We need a delta picking robot for our rental fleet: a parallel-arm machine that hangs over a conveyor, picks packs and turns them as it sets them down, so four axes in all. It goes out to food packers for a season, gets hosed down, knocked and moved, then goes to the next customer. Payload is 3 kg, gripper included. It must cover the full 800 mm circle over at least 200 mm of height, and about 250 mm in the middle. I want 90 picks a minute over a 300 mm carry, with a half turn on the way for a 200 mm square pack. Placing should repeat within ±0.2 mm. It must be IP67, and an arm driven into its end stop at full speed mustn't break anything.

Our frames are open in the middle and the robot is lowered in from above. Each has three pads at 120°, centred 312 mm from the middle, with two M16 holes 70 mm apart. Keep the body and raised arms inside a 900 mm circle and the whole thing under 150 kg, because that's what our hoists take. It runs from our usual 200 V servo cabinets. Customers' grippers have four M5 holes on a 72 x 22 mm rectangle. Whatever wears or gets torn off should be changeable on site with hand tools.

We'll build 400 a year. Aim for €8,000 in parts and machining, without the cabinet. The maker is a jobbing machine shop with a foundry nearby, and work taller than about 300 mm won't go under its mill's spindle.

The designer's answer:

**What the circle and the clock ask for**

I start with reach, because it sets every length. I put the drive axes on a 120 mm radius and the platform's ball lines 65 mm from its centre. The farthest point is then the rim opposite an arm, at the bottom of the full circle. With that bottom 675 mm beyond the drive axes, the arm and rod must span √(455² + 675²) = 814 mm. A 200 mm arm on a 610 mm rod makes 810 and cannot get there. A 240 mm arm makes 850 and arrives at about +97°. At the top, 455 mm out, the near arm folds back to about −40°, some 240 mm out from the middle. I give each arm −45° to +100°.

For the clock, 90 picks a minute leaves about 0.28 s for each 300 mm carry. That takes 4 × 0.3 / 0.28² = 15 m/s² and a peak of 2.1 m/s. The arm tip makes 2.5 m/s at 600°/s. I estimate 7 kg at the platform, counting its own mass, the payload, half the rods and a share of the wrist drive. If one arm carried all of it, that is 7 × (15 + 9.8) × 0.24 = 42 N·m. The motor's inertia through the gearing and the arm's own add about 24. The motor gives 3.2 × 41 × 0.8 = 105 N·m, which I rate at 100, with 250 at peak. The spare torque is for the rim, where the rods lie badly to the arms.

Each drive is a frameless 76 mm servo of 1 kW on a 41:1 cycloidal reducer. The reducer's own output bearings carry the arm, so I need no second bearing housing. A 6 N·m brake on the motor shaft holds about 246 N·m at the arm.

**A body that fits the mill**

One casting for base and gear housings would stand 327 mm tall, over the spindle's limit. I bolt three identical housings to a base 105 mm high, each with four M10 screws, a round dowel and a diamond pin. The cost aim settles the material: grey iron, sand-cast, gives a stiff body cheaply, and the 150 kg limit leaves room for it. Aluminium would save mass that nobody is asking for. The foundry gets draft and cores, and the mill gets flat seats.

The three lugs are machined on the side toward the tool, so the robot rests on the frame's pads as it is lowered in. An M12 thread in each lug takes a lifting eyebolt.

The upper arms do move, so they are A356 castings. Halfway out, the peak torque leaves 125 N·m on an oval 45 mm deep and 29 mm thick: 125,000 / 5,765 = 22 MPa. A milled elbow block carries the two balls of each pair, 130 mm apart.

**Rods that stay on when somebody hits them**

Rods held on open half-sockets by springs come apart by hand, but they also come off in a knock. For a rental machine I close the sockets. A hardened ball runs greased in two acetal rings inside a forged rod end. A screwed steel retainer with a 19.3 mm throat holds the 19.96 mm ball even when the rings have worn.

A carry to the rim leans a rod 41° sideways (sin⁻¹ 400/610), and the joint allows 45°. I cap a rod's force at 1,440 N. That puts 1,440 / 157 = 9 MPa on the rings. The stud's neck, 7.6 mm thick, sees about 330 MPa in plain bending, and perhaps 560 with the fillet's notch effect. So ball and neck are hardened and ground in one form, with no corner between them. The neck's fatigue life at that stress has still to be worked out and tested.

The rods are carbon tube, 13 mm outside and 10 inside. At a modulus of 100 GPa they buckle at π² × 100,000 × 911 / 610² = 2.4 kN. Aluminium of the same size would manage 1.7 kN, which is too close. There are 4,800 rod ends and boots a year, enough to pay for a forging die and a rubber mould. Tie bars on small ball bearings keep the rods from spinning.

**Where the fourth motor goes**

A half turn in 0.28 s for a 3 kg, 200 mm square pack takes 160 rad/s² × 0.02 kg·m² = 3.2 N·m. There are three places for the motor:

- In the base, with a shaft down the middle. Over the full circle it would have to stretch from 455 to 785 mm, a long sliding spline in the wash.
- On the platform. It adds nearly a kilogram of motor and gearing at the worst place, and its cable follows every pick.
- In a can between the two rods of one pair, near the elbow. The shaft runs parallel to the rods, so its length stays fixed and a ball spline takes up only tolerances.

I take the third. Two pairs of cross links hold the can in line. A 150 W motor drives a 4:1 planetary gear, the 12 mm shaft, one universal joint and a 2:1 bevel pair in the platform. That gives 3.2 N·m rated, 9.5 peak and 3,500°/s at the flange, over ±360°. A needle bearing in the can's nose keeps most of the shaft's bending off the spline.

The platform is investment-cast, because it joins six stud seats, an upright gear casing and a pinion casing at 30° in one light shell. The tool plate has four M5 threads on 72 x 22 mm.

**Stops, water and wires**

Toward the base the arm meets a 40 mm polyurethane buffer on the deck. The other way, a lug under its hub meets a pad on a steel block let into the housing. I estimate about 40 J a stop and up to 14 kN. On the lug, 81 mm out, that is 1,130 N·m, much of it through a reducer rated at 245, so its shock limit must be checked before release.

The main motors' wiring stays inside. One three-lobed bay in the base, under a single gasketed cover, holds the junction board, and two sealed sockets face the ceiling. A lid with no wires on it opens a 196 mm hand hole to the plugs. Apart from the cabinet's leads, the only cable outside is the loop to the wrist can, with about 505 mm free between two glands. It will be torn off some day, so it is a ready-made spare with plugs at both ends. The bay's cover, the lids and the small plates are laser-cut flat sheet, which needs no dies.

**Putting it together**

Each drive is built on the bench as a unit and bolted to the base. Rod ends are screwed on to threaded sleeves, which are bonded to the tubes in a jig that sets the length. Each ball stud is screwed in by its hexagon, or by a driver through the rod end's crown. The rod collars that carry the wrist links are split clamps with one M3 screw each, because bonded ones would keep two of the six rods from being changed on site. They are tightened last, where the links have brought them, so no load is locked into the link bearings. At 0.3 N·m a screw pulls 0.3 / (0.2 × 0.003) = 500 N, which the collar's leverage raises to about 1,000 N on the tube. That is 1,000 / (13 × 14) = 5.5 MPa on the carbon and, at a friction of 0.15, a grip of 2 × 0.15 × 1,000 = 300 N along the rod. The wrist drive's 2.3 kg need 2.3 × (15 + 9.8) = 57 N, shared by two collars. On site, once the stud is unscrewed and the boot unclipped, the acetal rings come out with a pin spanner on the retainer.

**Check against the brief**

- 800 mm circle over 200 mm: met, over 220 mm (455 to 675). Deeper down it narrows, to about 620 mm across at 745.
- 250 mm of height in the middle: met, 300.
- 3 kg at 90 picks a minute: in the middle 42 + 24 = 66 N·m of the rated 100, by the estimate above. Torque toward the rim is still to be calculated, and the cycle to be tested. Near the rim below 600 mm that rate is missed, as the acceleration is lowered there. Can your customers live with slower picks in that band? If not, the arms and rods must be longer, and the 900 mm circle worked out again.
- Half turn in the carry: met by calculation in the middle, with 3.2 N·m of 9.5 and 1,290°/s of 3,500. Near the rim the controller slows the wrist, so the time there isn't shown: it needs a sum and a test.
- ±0.2 mm: to be tested. Each ball has 0.04 mm of clearance and no preload. That is 0.08 mm a rod, which the rods' angles magnify near the rim. I must calculate the error there first; if it is too large, the joints need preload.
- IP67: to be tested.
- Full-speed stops: missed where the links meet before an arm reaches its stop; the stops themselves are to be tested.
- 150 kg: met, about 129. 900 mm circle: met, about 800.
- 300 mm under the spindle: met for the base, 105, and the housings, 222. An upper arm on end is about 307 over its lug, so the shop must confirm that set-up.
- Frame pads (312 mm out, M16 holes 70 mm apart), gripper holes (72 x 22 mm) and 200 V supply: met. Your usual cabinets: missed, unless they already hold the safety monitor described below.
- Site repairs: met for joint rings, cable loop and rods. Not shown for the universal joint: its pins are pressed in with retaining compound, which also bonds one yoke to the pinion. It may have to be changed together with the pinion's cartridge, with a screwed pin at the drive shaft. A spare rod for the wrist links comes with its collar loose on the tube. The clamps' grip on the tube's 1.5 mm wall has to be tested before release.
- Cost: €8,000 isn't shown until parts and machining are quoted. Iron castings, three near-identical drives and flat laser-cut covers help.

Some weak spots stay open. Near the rim below 600 mm, two rod pairs come almost parallel, and the controller must lower the acceleration to keep to 1,440 N. The single universal joint bends up to 44°, so the controller corrects the wrist's angle and slows it there. The stops guard each arm alone. Outside the workspace the links can meet first: all three arms together from about −37°, or one alone from about +74°. Only the controller prevents that. Your cabinet therefore needs a separate safety monitor that stops the arms before the links meet, and the robot can't be released without it. The braking travel has to be worked out and tested, and may cost speed near the workspace's edge. The model has neither this monitor nor longer arms and rods.

design.py (build123d, millimetres) builds the pieces and their assembly, and ends with product, the parts list, where each made piece names the folder of its shop programs. Its other words: bodies: what moves as one, the first standing still; joins: how the copies of a body hold; joints: a tree, each at 0 in the pose drawn; loops: pins that close a linkage; couples: gears, screws, belts and cables; order: each copy with the way it comes from, and how far; show: about six seconds of the product at work; stands: false if it is held, hung or bolted down; mounted: what a wall, door or bench holds; bends: pressed aside as the other moves; yearly: how many are made in a year; spec: the ratings, loads, sizes and flows of such a product; drives: what moves each axis; tools: tool points with their payload; harnesses: wires and cables with their ends, holds and runs, cut to length. Part 1 of 4:

FILE: design.py
"""Four-axis delta picking robot, 3 kg payload, 800 mm workspace."""

import functools
import math
from dataclasses import dataclass

from build123d import *


PITCH = {3: 0.5, 4: 0.7, 5: 0.8, 6: 1, 8: 1.25, 10: 1.5, 12: 1.75, 16: 1.5, 21: 1, 25: 1, 27: 1}  # from M16 up these are fine threads
BELOW = (Align.CENTER, Align.CENTER, Align.MAX)
ABOVE = (Align.CENTER, Align.CENTER, Align.MIN)
X, Y, Z = Vector(1, 0, 0), Vector(0, 1, 0), Vector(0, 0, 1)


def polar(radius, angle):
    return radius * math.cos(math.radians(angle)), radius * math.sin(math.radians(angle))


def on_ball(radius, z):
    return math.sqrt(radius ** 2 - z ** 2), z


def circle_of(count, diameter, first=0):
    return [polar(diameter / 2, first + 360 * i / count) for i in range(count)]


def turned_by(points, angle):
    c, s = polar(1, angle)
    return [(x * c - y * s, x * s + y * c) for x, y in points]


def threefold(points):
    return [p for k in range(3) for p in turned_by(points, 120 * k)]


@dataclass
class Holes:
    """Like holes in a face that looks along `out` and lies at `level` on that axis. Points are the two other coordinates, in x, y, z order.
    Kinds: drill, tap (depth is the thread's), ream, and seat (milled, with a flat floor). `lead` is the depth of a 30 degree lead-in."""
    out: Vector
    level: float
    points: list
    d: float
    depth: float
    kind: str = "drill"
    through: bool = False
    lead: float = 0

    def mouths(self, lift=0):
        axis = max(range(3), key=lambda i: abs(tuple(self.out)[i]))
        return [Vector(*p[:axis], self.level, *p[axis:]) + self.out * lift for p in self.points]

    def places(self, lift=0):
        return [Location(Plane(p, z_dir=self.out)) for p in self.mouths(lift)]

    @property
    def drill(self):
        return round(self.d - (PITCH[self.d] if self.kind == "tap" else 0.2 * (self.kind == "ream")), 1)

    @property
    def drilled(self):
        return self.depth + (0 if self.through else 3 * PITCH[self.d] if self.kind == "tap" else 1.5 * (self.kind == "ream"))


def steps(start, *lengths, inside=False, edge=0.5):
    """One side of a turned piece as (radius, z) corners, from (diameter, up to z) lengths. Corners that stand out get a lead-in chamfer."""
    way, corners = (-1 if inside else 1), []
    for i, (d, end) in enumerate(lengths):
        r = d / 2
        rise = [way * (d - lengths[j][0]) / 2 if 0 <= j < len(lengths) else edge for j in (i - 1, i + 1)]
        first, last = (min(edge, max(h, 0)) for h in rise)
        corners += [(r - way * first, start), (r, start + first), (r, end - last), (r - way * last, end)]
        start = end
    return [p for p, q in zip(corners, [None] + corners) if q is None or math.dist(p, q) > 1e-6]


def bores(start, *lengths, edge=0.5):
    return steps(start, *lengths, inside=True, edge=edge)


# ---------------------------------------------------------------- axes and links
PIVOT_RADIUS, PIVOT_HEIGHT = 120, 245
ARM_LENGTH, ROD_LENGTH, ROD_SPACING, PLATFORM_RADIUS = 240, 610, 130, 65
ARM_ANGLE, ARM_RANGE = -7, (-45, 100)  # from level; positive is away from the base
FLANGE_ANGLE, FLANGE_RANGE = 108, (-360, 360)
BALL_OFFSET = 24  # the elbow's ball line lies beside the arm's centre line
BALL_STAND = 25  # from a stud's shoulder to the centre of its ball
HALF_SPACING = ROD_SPACING / 2
STUD_FACE = HALF_SPACING - BALL_STAND
ARM_SKEW = math.degrees(math.asin(BALL_OFFSET / ARM_LENGTH))
BALL_REACH = polar(ARM_LENGTH, ARM_SKEW)[0]
ELBOW_RADIUS = PIVOT_RADIUS + polar(ARM_LENGTH, ARM_ANGLE)[0]
ELBOW_HEIGHT = PIVOT_HEIGHT + polar(ARM_LENGTH, ARM_ANGLE)[1]
ROD_LEAN = math.degrees(math.asin((ELBOW_RADIUS - PLATFORM_RADIUS) / ROD_LENGTH))
PLATFORM_HEIGHT = ELBOW_HEIGHT + polar(ROD_LENGTH, ROD_LEAN)[0]
DRAFT, STOCK = 1.5, 3  # of the sand castings
GASKET, GASKET_GAP = 1, 0.8  # free and squeezed
PLAY, WIDE_PLAY, GRIP = 0.04, 0.16, 0.01  # off a close and a loose spigot; on a bearing's journal
BOND_GAP = 0.03  # for retaining compound round the smallest bearings
# Of each pair of dowels one is round and one is a diamond pin, which leaves the distance of their holes 0.04 each way
DOWELS = {"Elbow": (6, 20, 10.5), "Housing": (8, 16, 8)}  # diameter, length, pressed in
DIAMOND_SHANKS = {"Elbow": DOWELS["Elbow"][0], "Housing": 10}  # the elbow's pin lies between two blind holes; the deck holds the housing's in by its shoulder
DIAMOND, DIAMOND_PLAY = (0.35, 0.75), 0.02  # half diagonals of the head's four flats, in diameters; off its two lands

# ---------------------------------------------------------------- base
RIM_Z, SKIRT_Z, DECK_Z, DECK_WALL = 13, 51, 105, 11
RIM = [(-242, -161), (-181, -234), (-95, -274), (-25, -220), (45, -190)]  # a third of the outline
DECK = [(-200, -95), (-172, -213), (-95, -216), (-24, -211), (10, -155)]
RIM_RADII, DECK_RADII = [20, 200, 20, 60, 120], [30, 8, 200, 8, 60]
FEET = [(-233, -155), (-99, -260), (-26, -212), (132, -165)]
LUG_ANGLE, LUG_RADIUS, LUG_END, LUG_WIDTH, LUG_BLEND, PAD_Z, PAD = 232, 312, 338, 120, 5, 44, (40, 112)
BAY = [(152, -76), (212, -76), (268, -40), (268, 40), (212, 76), (152, 76), polar(193, 60)]  # a third of the wiring bay, with x toward a lug
BAY_RADII, BAY_RIB = [30, 30, 18, 18, 30, 30, 150], (184, 198, 62)  # a rib crosses each lobe: radius from, radius to, z
SEAT_WIDTH, SEAT_GAP, SEAT_Z = 16, 1.5, 23  # the cover is let in, so that its sockets stay within the feet
DRAIN_ANGLE, DRAIN = 52, (170, 215, 19.05)  # a gutter through the rear rim empties the cover's recess: radius from, radius to, width
FOOT_BOLTS, FOOT_DOWELS = [(-148, -38), (-60, -70), (-60, -150), (-145, -175)], [(-148, -75), (-60, -110)]
ARM_PLANE = 11  # the middle of the arm's root, along the drive axis
BUFFER_BOLTS = [(ARM_PLANE, -120), (ARM_PLANE, -98)]
CABLE_X, CABLE_SLOT, GROMMET, GROMMET_T = -108, (78, 22), (88, 32), 5
CABLE_WAYS = {"power": (-120, 8.5), "encoder": (-102, 5), "brake": (-88, 5), "wrist encoder": (-77, 5), "wrist power": (-64, 6.2)}  # y, diameter
CABLE_Y = (CABLE_WAYS["power"][0] + CABLE_WAYS["wrist power"][0]) / 2
GROMMET_Z = DECK_Z - 4.3
LUG_HOLES = Holes(Z, PAD_Z, threefold(turned_by([(LUG_RADIUS, -35), (LUG_RADIUS, 35)], LUG_ANGLE)), 17.5, PAD_Z - RIM_Z, through=True)  # for M16 ceiling bolts
JACK_HOLES = Holes(Z, PAD_Z, circle_of(3, 2 * LUG_RADIUS, LUG_ANGLE), 12, LUG_HOLES.depth, "tap", True)  # DIN 580 M12 eyebolts or jacking screws go in from the ceiling side
DECK_HOLES = Holes(Z, DECK_Z, threefold(FOOT_BOLTS + BUFFER_BOLTS), 11, DECK_WALL, through=True)
DECK_DOWELS = Holes(Z, DECK_Z, threefold(FOOT_DOWELS), 8, DECK_WALL, "ream", True)
DECK_SEATS = Holes(-Z, RIM_Z, DECK_HOLES.points, 20, DECK_Z - 9 - RIM_Z, "seat")
BAY_SCREWS = [(205, -84), (275.5, -36), (275.5, 36), (205, 84), polar(177.5, 36), polar(180, 60), polar(177.5, 84)]
BAY_THREADS = Holes(-Z, SEAT_Z, threefold(turned_by(BAY_SCREWS, LUG_ANGLE)), 5, 10, "tap")
EARTH_Z = 86
EARTH_THREAD = Holes(-Z, EARTH_Z, [polar(93, 140)], 4, 9, "tap")
EARTH_SEAT = Holes(-Z, EARTH_Z - 2, EARTH_THREAD.points, 18, 2, "seat")

# ---------------------------------------------------------------- centre cover with the sockets, board and battery
PANEL_T = 4.76
PANEL_TOP = SEAT_Z - GASKET_GAP
HAND_HOLE, LID_D = 196, 224  # a lid with no wire on it opens the way to the plugs, the earth screw and the board
POWER_AT, SIGNAL_AT, BATTERY_AT = polar(140, 180), polar(138, 285), polar(140, 55)
SOCKETS = {"power": (POWER_AT, 44, 42), "signal": (SIGNAL_AT, 28, 28), "battery": (BATTERY_AT, 28, 28)}  # place, barrel, screw square
SOCKET_Z, CELL = (-PANEL_T - 16, 10), (17, 34.5)  # 16 of barrel stands outside for the coupling nut, as on a MIL-DTL-5015 shell
BATTERY_Z, CELL_Z, BATTERY_THREAD = (-14, 67), -7, (-12.5, -8)
SOCKET_FLANGE = 4.5
BOARD_D, BOARD_T, SPACER, SPACER_STUD, BOARD_SEAT = 170, 1.6, 10, 6, 90  # the board hangs under the deck and faces the cover
BOARD_SCREWS = threefold([polar(80, 120), polar(80, 186)])
PLUG_RADIUS = 74
BOARD_PLUGS = {"signal": ("J1", 12, 101), "battery": ("J2", 3, 351), "brake feed": ("J3", 4, 229), "encoder 4": ("J7", 7, 209),  # reference, poles, bearing
               **{f"encoder {k + 1}": (f"J{4 + k}", 7, 148 - 120 * k) for k in range(3)}, **{f"brake {k + 1}": (f"J{8 + k}", 2, 174 - 120 * k) for k in range(3)}}
PANEL_HOLES = Holes(Z, PANEL_T, BAY_THREADS.points, 5.5, PANEL_T, through=True)
LID_THREADS = Holes(-Z, -PANEL_T, circle_of(8, (HAND_HOLE + LID_D) / 2, 22.5), 4, PANEL_T, "tap", True)
BAY_VENT = Holes(-Z, -PANEL_T, [polar(225, LUG_ANGLE)], 16, PANEL_T, "tap", True)  # a membrane keeps the cooling bay from sucking water in
LEAD_TIES = {2: [(120, 140), (120, 85), (120, 25)], 3: [(150, 138)]}  # tie mounts for the long motor leads: radius, bearing
SPACER_THREADS = Holes(-Z, BOARD_SEAT, [(x, -y) for x, y in BOARD_SCREWS], 3, 7.5, "tap")
SPACER_SEATS = Holes(-Z, BOARD_SEAT - 2, SPACER_THREADS.points, 18, 2, "seat")
SOCKET_HOLES = Holes(-Z, -PANEL_T, [(x + i * s / 2, y + j * s / 2) for (x, y), _, s in SOCKETS.values() for i in (-1, 1) for j in (-1, 1)], 3.4, PANEL_T, through=True)

# ---------------------------------------------------------------- gear housing and drive cover: z along the drive axis, x toward the robot's centre, y up
FACE_Z, BULKHEAD_Z, MOUTH_Z = -30, -74, -165
FRONT_X, WAIST_X, REAR_X, FLOOR_Y, TOP_Y, SHOULDER_R = -89, 82, 108, DECK_Z - PIVOT_HEIGHT, 82, 45
FLARE = (-140, -90)
HOUSING_WALL, HOUSING_FLOOR = 7, 15
HOOD = (23, 72, 73)  # x from, x to, underside
HOOD_END = -13  # short enough for the housing to go between the vise jaws
FRONT_PAD = (5, 45, -85)  # on the front wall: proud, half its height, z to; it runs out to the cover's face so that it draws from the sand
RATING_PLATE, RATING_AT, HOUSING_DRAFT = (46, 26, 0.76), (-72, -136), 1.1  # on the first housing's front wall: y, z
POCKET_D, POCKET_Z, ADAPTER_D = 134, -59, 113
REDUCER_BOLTS = circle_of(8, 123, 22.5)
# The stops are met half a degree past the range. Each takes 30 J from an arm at full speed, and the rated torque, within 5 degrees
STOP_OVER, STOP_ANGLE = 0.5, -120  # away from the base a lug under the hub meets a pad, whose face lies at this angle
STOP_REACH, STOP_PAD, STOP_WIDTH, STOP_Z, STOP_R = (62, 100), 20, 22, (FACE_Z - 4, -5), 5  # the pad's steel block is let into the housing's face
STOP_BOLTS = [(radius, -STOP_PAD - STOP_WIDTH / 2) for radius in (72, 90)]
BUFFER, BUFFER_AT, BUFFER_SLOPE = (40, 30, 10), (-30, -125), 45  # toward the base the arm itself meets a buffer on the deck: diameter, height, stud
BUFFER_BLOCK = (36, -106, 42)  # rear, top, wide
BLOCK_RING, BLOCK_GROOVE = (14, 1.8), (2.4, 1.35)  # an O-ring round each of the block's screws seals the deck: bore, cord; its groove: wide, deep
BUFFER_SEAT = Location(Plane((*BUFFER_AT, ARM_PLANE), z_dir=(*polar(1, 90 + BUFFER_SLOPE), 0)))
ZERO_ANGLE, ZERO_AT = 30, (80, 10)  # for mastering: at this arm angle a 6 mm pin passes through the lug into the housing
NIPPLE_Z, NIPPLE = -63.5, (-51, -90)  # the reducer's grease inlet passes the housing's front wall: x from, x to
GUIDE_PINS = [(-10, -131.5), (65, -131.5)]  # the drive cover hangs on them while its screws are out
GROOVE_SCREW = (-80, 20)
COVER_SCREWS = [(99, -128), (99, -27), (99, 74), (-42, 74), (-42, -128), GROOVE_SCREW]
HATCH_AT, HATCH_D, HATCH_SCREWS, HATCH_PLATE, BLANK_D, PLATE_T, BLANK_T = (50, -123), 44, circle_of(4, 58, 45), (54, 60), 70, 3.04, 1.52
GLAND_AT = (6, 10)  # on the outlet plate
REDUCER_THREADS = Holes(Z, POCKET_Z, REDUCER_BOLTS, 5, 8.5, "tap")
ADAPTER_RELIEF = Holes(Z, POCKET_Z, [(0, 0)], ADAPTER_D + 1.6, 8.5, "seat")  # the O-ring passes the nipple's hole untouched
ADAPTER_BORE = Holes(Z, POCKET_Z - ADAPTER_RELIEF.depth, [(0, 0)], ADAPTER_D, POCKET_Z - ADAPTER_RELIEF.depth - BULKHEAD_Z, "seat", True, lead=1.2)
NIPPLE_HOLE = Holes(-X, FRONT_X, [(0, NIPPLE_Z)], 7, 33, through=True)
STOP_THREADS = Holes(Z, STOP_Z[0], turned_by(STOP_BOLTS, STOP_ANGLE), 8, 17, "tap")
STOP_SEATS = Holes(Z, STOP_Z[1], STOP_BOLTS, 14, 13, "seat")
STOP_HOLES = Holes(Z, STOP_Z[1], STOP_BOLTS, 9, STOP_Z[1] - STOP_Z[0], through=True)
BUFFER_THREAD = Holes(Z, 0, [(0, 0)], 8, BUFFER[2] + 2, "tap")
BLOCK_THREADS = Holes(-Y, FLOOR_Y, [(y + PIVOT_RADIUS, x) for x, y in BUFFER_BOLTS], 10, 19, "tap")
PLUG_THREAD = Holes(Z, FACE_Z, [(60, 48), (-31, -85)], 8, 10, "tap")
FIXTURE_BORES = Holes(Z, FACE_Z, PLUG_THREAD.points, PLUG_THREAD.drill, FACE_Z - BULKHEAD_Z, through=True)  # for the fixture's screws; flush plugs seal them
ZERO_HOLE = Holes(Z, FACE_Z, turned_by([ZERO_AT], STOP_ANGLE + ARM_RANGE[1] + STOP_OVER - ZERO_ANGLE), 6, 10, "ream")
GUIDE_SEATS = Holes(-Z, MOUTH_Z, GUIDE_PINS, 6, 11, "ream")
COVER_THREADS = Holes(-Z, MOUTH_Z, COVER_SCREWS, 6, 13, "tap")
FOOT_THREADS = Holes(-Y, FLOOR_Y, [(y + PIVOT_RADIUS, x) for x, y in FOOT_BOLTS], 10, HOUSING_FLOOR + 8, "tap")
FOOT_REAMED = [Holes(-Y, FLOOR_Y, [(y + PIVOT_RADIUS, x)], d, depth, "ream") for (x, y), d, depth in zip(FOOT_DOWELS, (DECK_DOWELS.d, DIAMOND_SHANKS["Housing"]), (9, 8.2))]
HATCH = Holes(Y, TOP_Y, [HATCH_AT], HATCH_D, 18, "seat")
HATCH_THREADS = Holes(Y, TOP_Y, [(HATCH_AT[0] + x, HATCH_AT[1] + z) for x, z in HATCH_SCREWS], 4, 9, "tap")
COVER_Z, COVER_FLANGE, COVER_WALL = MOUTH_Z - GASKET_GAP, 10, 4.5
COVER = (-81, 90, -105, 66)  # front, rear, bottom, top at the flange
COVER_END = [(95, -343), (-10, -361), (-90, -349)]  # x, z: the crowned end
COVER_HOLES = Holes(Z, COVER_Z, COVER_SCREWS, 7, COVER_FLANGE, through=True)  # ISO 273 coarse: the cutter for the seats passes through them
COVER_SEATS = Holes(-Z, COVER_Z - COVER_FLANGE - 1, COVER_SCREWS, 10.6, 2.5, "seat")  # spot faces 1.5 deep take the cast skin from under the heads
GUIDE_HOLES = Holes(Z, COVER_Z, GUIDE_PINS, 6.2, COVER_FLANGE, through=True)
GLAND_THREAD = Holes(Z, PLATE_T, [GLAND_AT], 16, PLATE_T, "tap", True)  # for an M16 x 1.5 cable gland

# ---------------------------------------------------------------- reducer and main motor, along the same z
RATIO, CASE_D, PILOT_D, CARRIER_D = 41, 133, 105, 85
CARRIER_Z, CASE_Z, RING_Z = (-79, -19), (-54, -42), -36
CARRIER_BOLTS, CARRIER_DOWEL = circle_of(6, 64), [(0, 32)]
CARRIER_THREADS = Holes(Z, CARRIER_Z[1], CARRIER_BOLTS, 8, 18, "tap")
PILOT_RINGS, ADAPTER_RING, MOTOR_RING, CORD, RING_GROOVE = (-39.5, -57), -71.5, -100.5, 1.5, (2, 1.15)  # O-rings; groove width and depth
MOTOR_Z, MOTOR_SQUARE, MOTOR_PILOT, MOTOR_BOLTS = -104, 90, 80, circle_of(4, 100, 45)  # 90 mm servo flange
FRAME_Z, FRAME_FLATS, STATOR_D, SHIELD_Z, BRAKE_Z, ENCODER_Z = (-216, -116), 88, 76, -230, -266, -294
STATOR_Z, ROTOR_Z, ROTOR_BORE = (-208, -124), (-201, -131), 22
FRONT_BEARING_Z, REAR_BEARING_Z, SHAFT_END = -119, -224, -70
WAVE_WASHER = (34, 28, 1.5)  # behind the rear bearing, which slides in its seat
BRAKE_PILOT, ENCODER_PILOT = 40, 26  # spigots centre the brake on the rear shield and the encoder on the brake
TIE_BOLTS, BRAKE_BOLTS, ENCODER_BOLTS = circle_of(4, 84, 22.5), circle_of(3, 64, 90), circle_of(2, 62, 60)
TIE_ROD, NOTCH = 125, (16, 16)  # the notch takes the stator's socket
KEY, DRIVE_KEYS = (5, 14), (-83, -240)  # DIN 6885 A: width, length; places along the shaft
SEAL_RING = steps(CASE_Z[1], (CASE_D, RING_Z), (112, -24)), bores(CASE_Z[1], (PILOT_D + PLAY, -35.5), (92, -33), (100, -24))  # seat of an 85 x 100 seal
ADAPTER = steps(MOTOR_Z, (ADAPTER_D - WIDE_PLAY, POCKET_Z), (CASE_D, CASE_Z[0])), bores(MOTOR_Z, (MOTOR_PILOT, -86), (100, -60), (PILOT_D + PLAY, CASE_Z[0]))
MOTOR_FLANGE = (steps(FRONT_BEARING_Z, (STATOR_D - WIDE_PLAY, FRAME_Z[1]), (ADAPTER_D, MOTOR_Z), (MOTOR_PILOT - PLAY, -97)),
                bores(FRONT_BEARING_Z, (40 - 2 * GRIP, -107), (34, -105), (24, -103), (30, -97)))  # seats of a 6203 bearing and a 17 x 30 seal
REAR_SHIELD = steps(SHIELD_Z, (96, FRAME_Z[0]), (STATOR_D - WIDE_PLAY, -213)), bores(SHIELD_Z, (BRAKE_PILOT, SHIELD_Z + 2.5), (22, REAR_BEARING_Z - WAVE_WASHER[2]), (35 + GRIP, -213))  # seat of a 6202 bearing
MOTOR_SHAFT = steps(-282, (10, -250), (14 - PLAY / 2, -226), (15 + GRIP, -213), (ROTOR_BORE, FRONT_BEARING_Z), (17 + GRIP, -95), (14 - PLAY / 2, SHAFT_END)), []
RING_HOLES = Holes(Z, RING_Z, REDUCER_BOLTS, 5.5, 6, through=True)
ADAPTER_HOLES = Holes(Z, CASE_Z[0], REDUCER_BOLTS, 5.5, 5, through=True)
ADAPTER_THREADS = Holes(-Z, MOTOR_Z, MOTOR_BOLTS, 6, 12, "tap")
GREASE_INLET = Holes(-X, -ADAPTER_D / 2, NIPPLE_HOLE.points, 6, 7, "tap", True)  # grease enters behind the gears and leaves through the carrier's centre and the hub
FLANGE_HOLES = Holes(-Z, FRAME_Z[1], MOTOR_BOLTS, 6.6, 12, through=True)
TIE_THREADS = Holes(-Z, FRAME_Z[1], TIE_BOLTS, 4, 7.5, "tap")
SHIELD_HOLES = Holes(-Z, SHIELD_Z, TIE_BOLTS, 4.5, 14, through=True)
BRAKE_THREADS = Holes(-Z, SHIELD_Z, BRAKE_BOLTS, 4, 11, "tap")
ENCODER_THREADS = Holes(-Z, BRAKE_Z, ENCODER_BOLTS, 3, 8, "tap")
ENCODER_FLAT = (4.5, -272, 7.938)  # off the axis, z, wide
DISC_THREAD = Holes(X, 8, [(0, ENCODER_FLAT[1])], 3, 3.5, "tap", True)
DRAW_THREAD = Holes(Z, SHAFT_END, [(0, 0)], 4, 10, "tap")
STATOR_PLUG, ENCODER_PLUG, BRAKE_PLUG = (0, -56, -196), (18, -66, -270), (22, -52, -246)
TIE_MOUNT, TIE_MOUNTS = (12, 7), {"encoder": (270, 11.5, -165), "brake": (315, -10, -165), "wrist": (0, 0, -128)}  # square, high; on the frame: flat, across it, z

# ---------------------------------------------------------------- upper arm: x along the arm, y along the drive axis
HUB_D, HUB_Y, WEB_Y, CAP_D, CAP_T = 120, (-22, 26), -5, 110, 3.04
ARM_END, COLLAR_D = 212, 44
ARM_ROWS = [(24, 11, 26, 100), (48, 11, 27, 92), (72, 11, 27, 68), (96, 11, 28, 53), (120, 9, 29, 45), (144, 6, 31, 40), (168, 3, 33, 36), (192, 0, 34, 35), (208, 0, 34, 35)]  # x, middle y, thick, wide
BOSS_D, BOSS_END, BAR, ELBOW_BOLTS, ARM_BORE = 38, 254, 22, circle_of(4, 27), 14
STOP_LUG, LUG_Y = [(61, 0), (STOP_REACH[1], 0), (STOP_REACH[1], 12), (88, 41.5), (40, 41.5), (36, 17), (56, -7)], (-27, -3)  # as cast: along its striking face and behind it
LUG_RELIEF = [(124, 2), (46, 36), (70, 70), (124, 70)]  # the web that lets the lug draw from the sand is milled away
LUG_PLACE = Rot(0, STOP_ANGLE + ARM_RANGE[1] + STOP_OVER - ARM_SKEW + 180, 0) * Rot(-90, 0, 0)
CAP_SEAT = Holes(Y, HUB_Y[1], [(0, 0)], CAP_D + 0.6, 3 + GASKET_GAP, "seat")
CAP_Y = HUB_Y[1] - CAP_SEAT.depth
HUB_ROOM = Holes(Y, CAP_Y, [(0, 0)], 86, CAP_Y - WEB_Y, "seat")  # for the hub's screws
HUB_FACE = Holes(-Y, LUG_Y[0] - 2, [(0, 0)], HUB_D + 2, HUB_Y[0] - LUG_Y[0] + 2, "seat")
HUB_PILOT = Holes(-Y, HUB_Y[0], [(0, 0)], CARRIER_D + PLAY, CARRIER_Z[1] - HUB_Y[0], "seat", lead=0.6)
HUB_HOLES = Holes(-Y, CARRIER_Z[1], CARRIER_BOLTS, 9, WEB_Y - CARRIER_Z[1], through=True)
HUB_DOWEL = Holes(-Y, CARRIER_Z[1], [(x, -y) for x, y in CARRIER_DOWEL], 6, WEB_Y - CARRIER_Z[1], "ream", True)
CAP_THREADS = Holes(Y, CAP_Y, circle_of(6, 98), 4, 9, "tap")
GREASE_OUTLET = Holes(Y, WEB_Y, [(0, 0)], 6, WEB_Y - CARRIER_Z[1], "tap", True)
LUG_ZERO_HOLE = Holes(-Z, LUG_Y[0], [ZERO_AT], ZERO_HOLE.d, LUG_Y[1] - LUG_Y[0], "ream", True)
ARM_HOLLOW = Holes(X, ARM_END, [(0, 0)], ARM_BORE - 0.5, 66)
ARM_PILOT = Holes(X, ARM_END, [(0, 0)], ARM_BORE + 2, 6, "seat", lead=0.6)
ELBOW_SPIGOT = ARM_PILOT.d - WIDE_PLAY  # it has room, as the two pins locate the elbow block
# The elbow's faces take the rods' twist by friction: they are bare and degreased, and the screws are class 12.9, tightened to 8 N m
ARM_THREADS = Holes(X, ARM_END, ELBOW_BOLTS, 5, 12, "tap")
ARM_DOWELS = Holes(X, ARM_END, turned_by(ELBOW_BOLTS[::2], 45), DOWELS["Elbow"][0], 11, "ream")  # they keep the ball line parallel to the drive axis
ELBOW_DOWELS = Holes(-X, ARM_END, ARM_DOWELS.points, ARM_DOWELS.d, ARM_DOWELS.depth, "ream")
ELBOW_SEATS = Holes(X, BOSS_END, ELBOW_BOLTS, 9, 12, "seat")
ELBOW_HOLES = Holes(X, BOSS_END - ELBOW_SEATS.depth, ELBOW_BOLTS, 5.3, BOSS_END - ELBOW_SEATS.depth - ARM_END, through=True)  # ISO 273 fine, for a wide seat under the heads
ELBOW_STUDS = [Holes(Y * s, s * STUD_FACE, [(BALL_REACH, BALL_OFFSET)], 10, 19, "tap") for s in (-1, 1)]

# ---------------------------------------------------------------- ball joint: z from the ball's centre toward its stud, x along the rod
BALL_R, HEAD_D, HEAD_Z, FORGED_TOP, SHANK_D, SHANK_END = 10, 33, (-13, 2), 5, 18, 73
TIE_AT, TIE_FACE, LINK_AT, LINK_FACE = 38, 8.5, 270, 14  # pivots along the rod, and their faces off the rods' plane
MOUTH_D, SHANK_FLATS = 36, (17, 64)  # the faced mouth clears the boot; flats for a spanner: across, from x
STUD_HEXAGON, STUD_THREAD, RELIEF = (16, 19), (28, 41), (3.85, 1.5)  # the relief is round: its root and its radius
NECK_R, NECK_Z, NECK_RIB = 5, (16.5, 18), (6, 16)  # the boot's collar runs in a groove between the hexagon and a rib: its radius and its face
GROUND_R = BALL_R - PLAY / 2  # the running clearance comes off the ball
NECK_FILLET, NECK_START = 1, 64  # the fillets under the ball and at the hexagon; the latitude at which the first leaves the ball
NECK_TAPER, NECK_FLARE = 11.5, 16  # from the fillet the neck flares to the rib without a corner: first slope, radius


def ball_and_fillet(stock=0):
    """The stud's side from the ball's pole to the start of the flared neck."""
    r, blend = GROUND_R + stock, NECK_FILLET - stock
    (x, z), (dx, dz) = polar(r + blend, NECK_START), polar(blend, 180 - NECK_TAPER)
    return [(0, -r), (r, 0, r), (*polar(r, NECK_START), r), (x + dx, z + dz, -blend)]


BALL_STUD = [*ball_and_fillet(), (NECK_RIB[0], NECK_RIB[1] - 0.6, -NECK_FLARE), NECK_RIB, (NECK_R + 0.5, NECK_RIB[1]),
             (NECK_R, NECK_Z[0], -0.5), (NECK_R, NECK_Z[1]), (NECK_R + NECK_FILLET, STUD_HEXAGON[1], -NECK_FILLET),
             (8.3, STUD_HEXAGON[1]), (9, 19.7), (9, BALL_STAND), (sum(RELIEF), BALL_STAND), (RELIEF[0], BALL_STAND + RELIEF[1], -RELIEF[1]),
             (5, STUD_THREAD[0], -RELIEF[1]), (5, STUD_THREAD[1] - 1), (4, STUD_THREAD[1])], []
STUD_KEY = (6, -3)  # a hexagon socket in the ball takes a straight driver through the rod end's crown: across flats, floor
STUD_BORE = Holes(-Z, -BALL_R, [(0, 0)], STUD_KEY[0] + 0.1, 8)
# The ball runs greased in two acetal rings that make one sphere. The retainer clamps them face to face, so nothing presses on the ball but the rod's force
SEAT_D, SEAT_SPAN, CUP_FLOOR, CUP_FOOT, CUP_NIP = 23.2, (0, 3.3), -10, -6.5, 0.04
CUP_Z = (CUP_FLOOR - CUP_NIP, 0)
CUP_EDGE = on_ball(BALL_R, -4.8)  # the ball's socket stays inside this edge at full tilt, and the room behind it holds the grease
BALL_SEAT = steps(SEAT_SPAN[0], (SEAT_D, SEAT_SPAN[1]), edge=0.3), [(BALL_R, SEAT_SPAN[0]), (*on_ball(BALL_R, SEAT_SPAN[1]), BALL_R)]
LINER = steps(CUP_Z[0], (SEAT_D - 0.2, CUP_FOOT), (SEAT_D, CUP_Z[1]), edge=0.3), [(CUP_EDGE[0], CUP_Z[0]), CUP_EDGE, (BALL_R, CUP_Z[1], BALL_R)]
RETAINER_SPAN, RETAINER_TOP = (-4, 0.5), 5  # its thread; the flange beyond it is tightened on the rod end's mouth
THROAT_R = 9.65  # the steel throat is narrower than the ball, and lets the stud tilt 45 degrees
BEAD_R, BEAD_Z, BEAD_LIP = 14.5, (HEAD_Z[1], 4.2), 15.2  # the boot's bead lies on the flange, between the mouth and a lip
RETAINER = ([(12.9, RETAINER_SPAN[0]), (13.5, -3.4), (13.5, RETAINER_SPAN[1]), (12.8, RETAINER_SPAN[1]), (12.8, BEAD_Z[0]), (BEAD_R, BEAD_Z[0]), (BEAD_R, BEAD_Z[1]),
             (BEAD_LIP, BEAD_Z[1]), (BEAD_LIP, RETAINER_TOP - 0.4), (BEAD_LIP - 0.4, RETAINER_TOP)],
            [(SEAT_D / 2 + 0.3, RETAINER_SPAN[0]), (SEAT_D / 2, -3.5), (SEAT_D / 2, SEAT_SPAN[1]), (THROAT_R, SEAT_SPAN[1]), (THROAT_R, 3.9), (11.6, RETAINER_TOP)])
RETAINER_SLOT = (3.2, 1)
# The boot is a bellows: the middle line of its wall is 29.5 long, and its ends lie 25.3 apart at the rim of the workspace. Corners: radius, z, rounding
BOOT_WALL, BOOT_LINE = 0.8, [(16, 4, 0), (16, 7.4, 1.2), (11.6, 8, 1.2), (11.6, 10.6, 1.2), (16.8, 11.6, 2), (16.8, 18.2, 3.5), (10.5, 18.2, 2), (8.7, 16.6, 1.2), (7, 16.6, 0)]
BOOT_ENDS = [(BEAD_R - 0.5, 16.7, *BEAD_Z), (NECK_R - 0.3, 7.3, 16.2, 18.8)]  # bead and collar as moulded; both are stretched when fitted
BOOT_CLIPS = {"Bead clip": (31.4, 1, 3.1), "Collar clip": (12.4, 0.8, 17.4)}  # bore, wire, z; the greased collar turns on the stud under its clip
CLIP_BITE = 0.1
RETAINER_BORE = Holes(Z, HEAD_Z[1], [(0, 0)], 26, 9, "seat")
CUP_SEAT = Holes(Z, HEAD_Z[1], [(0, 0)], SEAT_D, HEAD_Z[1] - CUP_FLOOR, "seat")
CROWN_HOLE = Holes(Z, CUP_FLOOR, [(0, 0)], 7.5, CUP_FLOOR - HEAD_Z[0], through=True)  # for the driver and for grease; a flush plug shuts it
RETAINER_THREAD = Holes(Z, HEAD_Z[1], [(0, 0)], 27, 7.5, "tap", True)
SHANK_THREAD = Holes(X, SHANK_END, [(0, 0)], 10, 21, "tap")
PIVOT_SEATS = [Holes(Y * s, s * (TIE_FACE + 2), [(TIE_AT, 0)], 13, 2, "seat") for s in (-1, 1)]
PIVOT_THREAD = Holes(Y, TIE_FACE, [(TIE_AT, 0)], 4, 2 * TIE_FACE, "tap", True)

# ---------------------------------------------------------------- rods and wrist drive: z along the rods from the elbow balls, y toward the robot's centre
TUBE, TUBE_START, SLEEVE_THREAD, SLEEVE_END = (13, 10), 92, (55, 80), 122
SLEEVE = [(4, SLEEVE_THREAD[0]), (5, SLEEVE_THREAD[0] + 1), (5, SLEEVE_THREAD[1]), (3.9, SLEEVE_THREAD[1]), (3.9, 83), (7, 83), (8, 84), (8, SLEEVE_END - 0.5), (7.5, SLEEVE_END)], []
SLEEVE_BORE = Holes(Z, SLEEVE_END, [(0, 0)], TUBE[0] + 0.1, SLEEVE_END - TUBE_START + 1.5, "seat")  # the tube floats in it until it is bonded
LINK_T, EYE_D, EYE_BORE, LINK_WIDTH, TIE_WIDTH, LINK_SLOTS = 3.04, 15, 9, 11, 8, (-46, -20, 20, 46)
PIVOT_LENGTH, LINK_LIFT = 5.6, 1.7  # a link bearing's inner ring; a link's face above the pivot's
POSTS, POST_D, POST_THREAD = [(-33, 0), (33, 0)], 7, 7  # posts join the two bars of a cross link
POST_LENGTHS = {"Short post": 2 * (TIE_FACE + LINK_LIFT), "Long post": 2 * (LINK_FACE + LINK_LIFT)}
COLLAR = (-9, 16.5, 14)  # a clamp, slit on the side away from the wrist drive: x from, x to, thick
COLLAR_THREADS = [Holes(Y * s, s * LINK_FACE, [(0, 0)], 4, 8.5, "tap", True) for s in (-1, 1)]
TIE_EYES = Holes(Z, LINK_T, [(-HALF_SPACING, 0), (HALF_SPACING, 0)], EYE_BORE + BOND_GAP, LINK_T, "ream", True)
LINK_EYES = Holes(Z, LINK_T, [(-HALF_SPACING, 0), (HALF_SPACING, 0), (0, 0)], EYE_BORE + BOND_GAP, LINK_T, "ream", True)
POST_HOLES = Holes(Z, LINK_T, POSTS, 4.3, LINK_T, through=True)
COLLAR_BORE = Holes(Z, COLLAR[2] / 2, [(0, 0)], TUBE[0] + PLAY, COLLAR[2], "seat", True)
COLLAR_SEAT = Holes(-Y, -LINK_FACE, [(11.5, 0)], 6, 10, "seat")  # its screw is tightened last, to 0.3 N m, where the wrist drive and its links have brought the collar
COLLAR_HOLE = Holes(-Y, COLLAR_SEAT.depth - LINK_FACE, COLLAR_SEAT.points, 3.4, LINK_FACE - COLLAR_SEAT.depth, through=True)
CLAMP_THREAD = Holes(-Y, 0.5, COLLAR_SEAT.points, 3, 8, "tap")
HOSE_EYE, EYE_SPACER, EYE_TILT = (32, 16, 9), 12, 15  # reach, outside, hole; the spacer lifts it clear of the universal joint
CAN_TAIL, CAN_Z, CAN_WIDTH, CAN_R, CAN_BORE = 28, (80, 197), (65, 72), 18, (57, 62)
CAN_SCREWS = circle_of(4, 76, 45)
PORT_X, PORT_AT, PORT, PORT_PLATE, PORT_SCREWS = -37, (19, 161), (17, 22), (27, 44), (-17, 17)
CAN_SPIGOT, SPIGOT_END, CAN_RING = 65, 190.5, 194  # can and carrier meet metal to metal, centred by a spigot that carries an O-ring
CARRIER_FACE = 198  # the reducer's flange lies inside the spigot
NOSE_ROWS = [(CAN_Z[1] - 2, 72, 18), (212, 68.5, 20), (226, 59, 22), (240, 44, 19), (252, 31, 15)]  # z, width, corner radius
NOSE_Z, NOSE_STEP, NOSE_END, NOSE_FIT = 250, 280, 287, 25
WRIST_RATIO, WRIST_MOTOR_Z, WRIST_OUTPUT_Z, SPLINE_END = 4, (92, 172), 210, 236
WRIST_PLUG, LOOP_D = (22.5, 104), 10  # the motor's two sockets: off its axis, z; the cable of the loop
WRIST_PILOT, SPLINE_PILOT, SUN_CLAMP = (30, 2.5), (20, 3), (26, 180, 189)  # spigots of the motor and the spline nut; the sun gear's slit hub
WRIST_BOLTS, WRIST_MOTOR_BOLTS, SPLINE_BOLTS = circle_of(4, 50), circle_of(2, 46, 45), circle_of(4, 26.5, 45)
SHAFT_D, SHAFT_Z, GROOVE_D, GROOVE_END, GROOVE_R = 12, (WRIST_OUTPUT_Z, ROD_LENGTH - 19), 4, 242, 6.8
YOKE_PIN, YOKE_END = 25, 30
NEEDLE_D, NEEDLE_Z = 16, (273, 283)  # an HK 1210 needle bearing runs on the hardened shaft: it takes the shaft's bending off the spline and lets it float
NOSE = (steps(239, (NOSE_FIT + 0.05, NOSE_Z), (30, NOSE_STEP), (24, NOSE_END)),
        bores(239, (13, NEEDLE_Z[0]), (NEEDLE_D - 3 * GRIP, NEEDLE_Z[1]), (19, NOSE_END)))  # the tip holds a 12 x 19 seal
NOSE_FLATS = (LINK_AT - 8, NOSE_STEP)
NOSE_THREADS = [Holes(Y * s, s * LINK_FACE, [(0, LINK_AT)], 4, 8.5, "tap", True) for s in (-1, 1)]
CAN_SEAT = Holes(Z, CAN_Z[1], [(0, 0)], CAN_SPIGOT, CAN_Z[1] - SPIGOT_END + 1, "seat", lead=1.2)
CAN_THREADS = Holes(Z, CAN_Z[1], CAN_SCREWS, 4, 10, "tap")
PORT_THREADS = Holes(-X, PORT_X, [(PORT_AT[0], PORT_AT[1] + s) for s in PORT_SCREWS], 3, 6, "tap")
PORT_GLAND_THREAD = Holes(Z, PLATE_T, [(0, 0)], GLAND_THREAD.d, PLATE_T, "tap", True)
VENT_SEAT = Holes(-X, -34.5, [(0, 99)], 24, 2, "seat")
VENT_THREAD = Holes(-X, VENT_SEAT.level + VENT_SEAT.depth, VENT_SEAT.points, GLAND_THREAD.d, 6, "tap", True)
TAIL_SEATS = [Holes(Y * s, s * (TIE_FACE + 3), [(0, TIE_AT)], 26, 3, "seat") for s in (-1, 1)]
TAIL_THREAD = Holes(Y, TIE_FACE, [(0, TIE_AT)], 4, 2 * TIE_FACE, "tap", True)
CARRIER_RECESS = Holes(-Z, SPIGOT_END, [(0, 0)], 58.5, CARRIER_FACE - SPIGOT_END, "seat")
CARRIER_BORES = [Holes(-Z, CARRIER_FACE, [(0, 0)], d, z - CARRIER_FACE, "seat", lead=lead) for d, z, lead in ((40, 208, 1), (36, 226, 0))]
NOSE_SEAT = Holes(-Z, 226, [(0, 0)], NOSE_FIT, NOSE_Z - 226, "seat", True)
NOSE_MOUTH = Holes(Z, NOSE_Z, [(0, 0)], NOSE_FIT, 5, "seat", lead=1)
WRIST_THREADS = Holes(-Z, CARRIER_FACE, WRIST_BOLTS, 3, 9, "tap")
SCALLOPS = Holes(Z, 230, CAN_SCREWS, 10, 25, "seat")
SCALLOP_HOLES = Holes(-Z, CAN_Z[1], CAN_SCREWS, 4.5, 8, through=True)
WRIST_MOTOR_THREADS = Holes(-Z, WRIST_MOTOR_Z[1], WRIST_MOTOR_BOLTS, 4, 8, "tap", True)
SUN_THREAD = Holes(Y, -0.5, [(7.5, 184.5)], 3, 8, "tap")
SUN_SEAT = Holes(Y, 20, SUN_THREAD.points, 6, 16, "seat")
SPLINE_THREADS = Holes(Z, WRIST_OUTPUT_Z, SPLINE_BOLTS, 3, 7, "tap")
SHAFT_PIN = Holes(Y, SHAFT_D / 2, [(0, ROD_LENGTH - YOKE_PIN)], 4, SHAFT_D, "ream", True)

# ---------------------------------------------------------------- platform: z from the plane of the balls; the pinion's z runs from the universal joint
SHAFT_ANGLE, MODULE, PINION_TEETH, GEAR_TEETH, FACE_WIDTH, PRESSURE_ANGLE, BACKLASH = 30, 2, 12, 24, 8, 20, 0.04
CARTRIDGE_SHIM, BEARING_SHIM = 0.76, (36.8, 33.5, 0.5)  # picked on assembly, to set the backlash and to take up the spindle's end play
BEVEL_RATIO = GEAR_TEETH / PINION_TEETH
PINION_APEX = PLATFORM_RADIUS / polar(1, SHAFT_ANGLE)[1]
GEAR_APEX = polar(PINION_APEX, SHAFT_ANGLE)[0]
SLANT = Pos(0, -PLATFORM_RADIUS, 0) * Rot(-SHAFT_ANGLE, 0, 0)
CASING_D, CASING_Z, CAP_TOP, FLANGE_Z = 66, (20, 66), 73, 80
SKIRT = [(4, [(-35, -74), (35, -74), (47, -27)]), (19, [(-25, -51), (25, -51), (41, -24)]), (48, [(-15, -27), (15, -27), (27, -16)])]  # z, a third of the outline
SKIRT_ROOM = [(2, [(-27, -56), (27, -56), (40, -23)]), (15, [(-22, -46), (22, -46), (36, -21)]), (36, [(-15, -27), (15, -27), (26, -15)])]
SKIRT_FOOT, CHANNEL, CHEEKS = -6, 47, 66
CHEEK = [(-30, SKIRT_FOOT), (-72, SKIRT_FOOT), (-88, 9), (-77, 29), (-18, 60), (-18, 36), (-30, 20)]  # y, z
UNDER_BAND = [(-25, -20), (-92, -20), (-92, 9), (-84, 9), (-73, 28), (-25, 28)]
WINDOW_Y = (-73, -27)
PAD_T, EAR_T, EAR_FRONT, PINION_BORE, PINION_END = 38, 44, -20, 31, 71
PINION_CASE_R, PINION_BOSS = PINION_BORE / 2 + 4, (10, 1.2, 64)  # the round boss on the casing's front: across, proud, z
YOKE_BEARING_Z, PINION_BEARING_Z = (37, 43), (51.5, 59.5)  # a 6900 next to the universal joint, a 6000 next to the teeth
CARTRIDGE_FLANGE, CARTRIDGE_SCREWS = (45, 37, -1.5), [(-17, -14), (17, -14)]  # wide, deep, middle
CASING_BORES = [Holes(Z, top, [(0, 0)], d, top - floor, "seat", lead=lead) for d, top, floor, lead in (  # gear room and the seat of a 6805 bearing
    (53, CASING_Z[1], 44, 1.2), (37 - GRIP, 44, 33 - BEARING_SHIM[2], 1), (34, 44, 26, 0), (22, 44, CASING_Z[0] - 2, 0))]
WRIST_GREASE = [Holes(X * s, s * CASING_D / 2, [(0, z)], 5, 7, "tap", True) for s, z in ((-1, 51), (1, 57))]  # filler and drain
TAIL_SEAL_SEAT = Holes(-Z, CASING_Z[0], [(0, 0)], 28, 4, "seat", lead=0.6)
CASING_THREADS = Holes(Z, CASING_Z[1], circle_of(4, 59.5, 45), 3, 7, "tap")
PINION_SEAT = Holes(-Z, PAD_T, [(0, 0)], PINION_BORE, PINION_END - PAD_T, "seat", lead=1.2)
EAR_HOLES = Holes(Z, EAR_T, CARTRIDGE_SCREWS, 4.5, EAR_T - PAD_T, through=True)
EAR_SEATS = Holes(Z, 76, CARTRIDGE_SCREWS, 8, 76 - EAR_T, "seat")
STUD_SEATS = [Holes(X * s, s * (STUD_FACE + 2), [(-PLATFORM_RADIUS, 0)], 24, 2, "seat") for s in (-1, 1)]
PLATFORM_STUDS = [Holes(X * s, s * STUD_FACE, [(-PLATFORM_RADIUS, 0)], 10, 22, "tap") for s in (-1, 1)]
CARTRIDGE = (steps(32, (57, PAD_T - CARTRIDGE_SHIM), (PINION_BORE - PLAY, PINION_BEARING_Z[1])),
             bores(32, (22 - GRIP, YOKE_BEARING_Z[1]), (20, PINION_BEARING_Z[0]), (26 - GRIP, PINION_BEARING_Z[1]), edge=0.3))
CARTRIDGE_THREADS = Holes(-Z, 32, CARTRIDGE_SCREWS, 4, 6 - CARTRIDGE_SHIM, "tap", True)
PINION_PIN = Holes(X, 5, [(0, YOKE_PIN)], 4, 10, "ream", True)
WRIST_CAP = steps(60, (42, 61), (53 - PLAY, CASING_Z[1]), (CASING_D, CAP_TOP)), bores(60, (37 - GRIP, 67), (32, 69), (35, CAP_TOP), edge=0.3)  # seats of a 6805 bearing and a 28 x 35 seal
CAP_RING, CARTRIDGE_RING = (53, 63.3), (PINION_BORE, 41)  # O-rings: bore, z
WRIST_CAP_HOLES = Holes(Z, CAP_TOP, CASING_THREADS.points, 3.4, CAP_TOP - CASING_Z[1], through=True)
NUT_Z, GEAR_Z, GEAR_KEY_Z, KEYWAY_TO = (27, 33), (40, 60), 50, 14.8
FLANGE_D, TOOL_BORE, NUT_RELIEF = 36, 12, (23.6, 2)  # the relief lies under the bearing, so that the nut runs home
TOOL_FLANGE = (steps(19, (20, NUT_Z[0]), (25 + GRIP, 67), (28, 74), (FLANGE_D, FLANGE_Z)), bores(19, (TOOL_BORE, FLANGE_Z)))
ZERO_MARK = (1.2, 0.4)  # J4 is mastered with the lines on the flange's rim and on the cap together: wide, deep
SHAFT_NUT, NUT_FLATS = (steps(NUT_Z[0], (32, NUT_Z[1] - 1), (28.5, NUT_Z[1]), edge=0.3), bores(NUT_Z[0], (25, NUT_Z[1]), edge=0)), 30
TOOL_THREADS = Holes(Z, FLANGE_Z, circle_of(4, 20, 45), 4, 8, "tap")  # tool face: 4 x M4 on PCD 20, a 3 mm dowel, centred by the 12 H7 bore
TOOL_DOWEL = Holes(Z, FLANGE_Z, [(11, 0)], 3, 5, "ream")
TOOL_PLATE, TOOL_SPIGOT = (90, 40, 6.35), (TOOL_BORE - PLAY / 2, 3)
TOOL_SEATS = Holes(Z, TOOL_PLATE[2], TOOL_THREADS.points, 8, 2.6, "seat")
TOOL_HOLES = Holes(Z, TOOL_PLATE[2], TOOL_THREADS.points, 4.5, TOOL_PLATE[2], through=True)
TOOL_PLATE_DOWEL = Holes(-Z, 0, TOOL_DOWEL.points, 3, 3.4, "ream")
GRIPPER_THREADS = Holes(Z, TOOL_PLATE[2], [(x, y) for x in (-36, 36) for y in (-11, 11)], 5, TOOL_PLATE[2], "tap", True)


# ================================================================ features that many pieces share
def cut_holes(*sets, at=Location()):
    """Cuts sets of holes into the part being built."""
    for holes in sets:
        r, core = holes.d / 2, (holes.d if holes.kind == "seat" else holes.drill) / 2
        point = 0 if holes.through or holes.kind == "seat" else 0.6 * core
        corners = [(0, 0), (r + lean(holes.lead, 30), 0), (r, -holes.lead), (r, -holes.depth), (core, -holes.depth), (core, -holes.drilled), (0, -holes.drilled - point)]
        tool = revolved(list(dict.fromkeys(corners)))
        add([at * place * tool for place in holes.places()], mode=Mode.SUBTRACT)


def side_edges(corners):
    """Lines through (radius, z) corners; a third number is the radius of the arc that leads to a corner."""
    for a, b in zip(corners, corners[1:]):
        RadiusArc(a[:2], b[:2], -b[2]) if len(b) > 2 else Line(a[:2], b[:2])

def revolved(outside, inside=None):
    """A solid of revolution about z: one closed outline, or an outside and an inside that both run upward."""
    with BuildPart() as part:
        with BuildSketch(Plane.XZ):
            with BuildLine():
                side_edges(outside)
                if inside is None:
                    ends = [(outside[0], outside[-1])]
                else:
                    inside = inside or [(0, outside[0][1]), (0, outside[-1][1])]
                    side_edges(inside)
                    ends = [(outside[0], inside[0]), (outside[-1], inside[-1])]
                for a, b in ends:
                    if a[:2] != b[:2]:
                        Line(a[:2], b[:2])
            make_face()
        revolve(axis=Axis.Z)
    return part.part


def ring(outside, inside, z0, z1):
    return revolved([(inside / 2, z0), (outside / 2, z0), (outside / 2, z1), (inside / 2, z1)])


def block(x0, x1, y0, y1, z0, z1):
    return Solid.make_box(x1 - x0, y1 - y0, z1 - z0, Plane((x0, y0, z0)))


def rounded(corners, radii):
    """A polygon with a radius at each corner."""
    with BuildSketch() as sketch:
        Polygon(*corners, align=None)
        for corner, radius in zip(corners, radii):
            fillet(sketch.vertices().sort_by_distance((*corner, 0))[0], radius)
    return sketch.sketch.face()


def rounded_box(x0, x1, y0, y1, radii):
    return rounded([(x0, y0), (x1, y0), (x1, y1), (x0, y1)], radii)


def chamfered_box(x0, x1, y0, y1, edge):
    with BuildSketch() as sketch:
        Polygon((x0, y0), (x1, y0), (x1, y1), (x0, y1), align=None)
        chamfer(sketch.vertices(), edge)
    return sketch.sketch.face()


def plate(outline, thickness, holes=()):
    """A flat piece from its outline, less (points, diameter) holes."""
    with BuildPart() as part:
        with BuildSketch():
            add(outline)
            for points, d in holes:
                with Locations(*points):
                    Circle(d / 2, mode=Mode.SUBTRACT)
        extrude(amount=thickness)
    return part.part


def disc(d):
    return Face(Wire.make_circle(d / 2))


def centred(width, depth, radius):
    return rounded_box(-width / 2, width / 2, -depth / 2, depth / 2, [radius] * 4)


def lean(length, angle=DRAFT):
    return abs(length) * math.tan(math.radians(angle))


def key_shape(shaft_d, z):
    """A parallel key in its seat on the +x side of a shaft."""
    with BuildPart() as part:
        with BuildSketch(Plane.YZ.offset(shaft_d / 2 - 3)):
            with Locations((0, z)):
                SlotOverall(KEY[1], KEY[0], rotation=90)
        extrude(amount=KEY[0])
    return part.part


def keyway(to, z0, z1):
    return block(0, to, -KEY[0] / 2, KEY[0] / 2, z0, z1)


def ring_groove(d, z):
    return ring(d + 1, d - 2 * RING_GROOVE[1], z - RING_GROOVE[0] / 2, z + RING_GROOVE[0] / 2)


# ================================================================ base
def base_section(third, radii, size, z):
    return Pos(0, 0, z) * rounded([(x * size, y * size) for x, y in threefold(third)], [r * size for r in radii * 3])


@functools.cache
def base_outside():
    with BuildPart() as part:
        loft([base_section(RIM, RIM_RADII, 1, RIM_Z), base_section(RIM, RIM_RADII, 0.994, SKIRT_Z), base_section(DECK, DECK_RADII, 1, DECK_Z + STOCK)], ruled=True)
        with BuildSketch(Plane.XY.offset(RIM_Z)):  # ceiling lugs
            with PolarLocations(LUG_END - 45, 3, LUG_ANGLE):
                RectangleRounded(90, LUG_WIDTH, 12)
        extrude(amount=PAD_Z - 2 - RIM_Z, taper=2)
        fillet([edge for edge in part.edges(Select.NEW) if edge.center().Z > RIM_Z + 1], LUG_BLEND)
        with BuildSketch(Plane.XY.offset(PAD_Z - 2)):
            with PolarLocations(LUG_RADIUS, 3, LUG_ANGLE):
                RectangleRounded(*PAD, 9)
        extrude(amount=2 + STOCK, taper=2)
        with Locations(*threefold(FEET)):  # bosses that it stands on until it is hung
            add(revolved([(0, 0), (9, 0), (15, RIM_Z), (13, 24), (0, 44)]))
    return part.part


def bay_outline(more=0):
    with BuildSketch() as sketch:
        add(rounded(threefold(turned_by(BAY, LUG_ANGLE)), BAY_RADII * 3))
        if more:
            offset(amount=more)
    return sketch.sketch.face()


@functools.cache
def base_rooms():
    # The three-lobed wiring bay is the base's only hollow, and lies wholly under the sealed cover
    top, (inner, outer, edge) = DECK_Z - DECK_WALL, BAY_RIB
    with BuildPart() as part:
        extrude(Pos(0, 0, RIM_Z) * bay_outline(), DECK_Z - RIM_Z, taper=DRAFT)
        loft([base_section(RIM, RIM_RADII, 0.99, 0), base_section(RIM, RIM_RADII, 0.965, SKIRT_Z - 5), base_section(DECK, DECK_RADII, 0.97, top)], ruled=True, mode=Mode.INTERSECT)
        add(revolved([(inner + 1, edge), (outer - 1, edge), (outer, top + 1), (inner, top + 1)]), mode=Mode.SUBTRACT)
        with Locations(*EARTH_SEAT.mouths()):
            Cone(6.5, 7.5, 12, align=ABOVE, mode=Mode.SUBTRACT)
        with Locations(*SPACER_SEATS.mouths()):  # bosses for the junction board
            Cone(4.5, 5.5, 8, align=ABOVE, mode=Mode.SUBTRACT)
    return part.part


def cable_slots(size):
    with BuildSketch() as sketch:
        with PolarLocations(0, 3):
            with Locations((CABLE_X, CABLE_Y)):
                SlotOverall(*size, rotation=90)
    return sketch.sketch


def make_base():
    # The three gear housings are bolted on, as one casting would not go under the mill's spindle
    with BuildPart() as part:
        add(base_outside())
        add(base_rooms(), mode=Mode.SUBTRACT)
        split(bisect_by=Plane.XY.offset(DECK_Z), keep=Keep.BOTTOM)
        with Locations((0, 0, PAD_Z)), PolarLocations(LUG_RADIUS, 3, LUG_ANGLE):
            Box(PAD[0] + 1, PAD[1] + 1, STOCK + 1, align=ABOVE, mode=Mode.SUBTRACT)
        extrude(bay_outline(SEAT_WIDTH + SEAT_GAP), SEAT_Z, mode=Mode.SUBTRACT)
        add(block(*DRAIN[:2], -DRAIN[2] / 2, DRAIN[2] / 2, 0, SEAT_Z), rotation=(0, 0, DRAIN_ANGLE), mode=Mode.SUBTRACT)
        extrude(Pos(0, 0, DECK_Z) * cable_slots(CABLE_SLOT), -DECK_WALL - 1, mode=Mode.SUBTRACT)
        extrude(Pos(0, 0, GROMMET_Z) * cable_slots(GROMMET), GROMMET_T, mode=Mode.SUBTRACT)
        cut_holes(LUG_HOLES, JACK_HOLES, DECK_HOLES, DECK_DOWELS, DECK_SEATS, BAY_THREADS, EARTH_SEAT, EARTH_THREAD, SPACER_SEATS, SPACER_THREADS)
    return part.part


def centre_cover_blank():
    return plate(bay_outline(SEAT_WIDTH), PANEL_T, [(PANEL_HOLES.points, PANEL_HOLES.d), ([(0, 0)], HAND_HOLE), *[([at], barrel + 0.5) for at, barrel, _ in SOCKETS.values()]])


def make_centre_cover():
    with BuildPart() as part:
        add(centre_cover_blank())
        cut_holes(SOCKET_HOLES, LID_THREADS, BAY_VENT, at=Pos(0, 0, PANEL_T))
    return part.part


def make_bay_gasket():
    with BuildSketch() as outline:
        add(bay_outline(SEAT_WIDTH))
        add(bay_outline(), mode=Mode.SUBTRACT)
    return plate(outline.sketch, GASKET, [(BAY_THREADS.points, 5.5)])


def make_bay_lid():
    return plate(disc(LID_D), PLATE_T, [(LID_THREADS.points, 4.5)])


def make_lid_gasket():
    return plate(disc(LID_D), GASKET, [([(0, 0)], HAND_HOLE), (LID_THREADS.points, 4.5)])


def socket_outline(kind):
    return centred(SOCKETS[kind][2] + 9, SOCKETS[kind][2] + 9, 4)


def socket_threads(kind):
    half = SOCKETS[kind][2] / 2
    return Holes(-Z, GASKET_GAP, [(x, y) for x in (-half, half) for y in (-half, half)], 3, SOCKET_FLANGE, "tap", True)


def socket_gasket(kind):
    return plate(socket_outline(kind), GASKET, [([(0, 0)], SOCKETS[kind][1] + 0.5), (socket_threads(kind).points, SOCKET_HOLES.d)])


def make_power_gasket():
    return socket_gasket("power")


def make_socket_gasket():
    return socket_gasket("signal")


def make_cable_grommet():
    with BuildSketch() as outline:
        SlotOverall(*GROMMET, rotation=90)
    return plate(outline.sketch, GROMMET_T, [([(0, y - CABLE_Y)], d) for y, d in CABLE_WAYS.values()])


def make_junction_board():
    return plate(disc(BOARD_D), BOARD_T, [(BOARD_SCREWS, 3.2)])


# ================================================================ gear housing and its covers
def housing_section(z, rear, wall=0):
    """The outline across the drive axis as cast; with a wall, that of the room inside."""
    inset = lean(z - MOUTH_Z, DRAFT if wall else HOUSING_DRAFT) + wall
    floor, top = (FLOOR_Y + HOUSING_FLOOR - wall, TOP_Y - 1) if wall else (FLOOR_Y - 5, TOP_Y + 5)
    return Pos(0, 0, z) * rounded_box(FRONT_X + inset, rear - inset, floor + inset, top - inset, [5, 5, 5, SHOULDER_R - wall] if wall else [2, 2, 9, SHOULDER_R])


@functools.cache
def housing_outside():
    with BuildPart() as part:
        loft([housing_section(MOUTH_Z - STOCK, REAR_X), housing_section(FLARE[0], REAR_X), housing_section(FLARE[1], WAIST_X), housing_section(FACE_Z, WAIST_X)], ruled=True)
        extrude(Pos(0, 0, FACE_Z) * rounded_box(HOOD[0], HOOD[1], HOOD[2], TOP_Y + 2, [3, 3, 1, 1]), HOOD_END - FACE_Z, taper=DRAFT)  # hood over the hub
        proud, half, end = FRONT_PAD
        extrude(Pos(0, 0, MOUTH_Z - STOCK) * rounded_box(FRONT_X - proud, FRONT_X + HOUSING_WALL, -half, half, [3] * 4), end - MOUTH_Z + STOCK, taper=HOUSING_DRAFT)
    return part.part
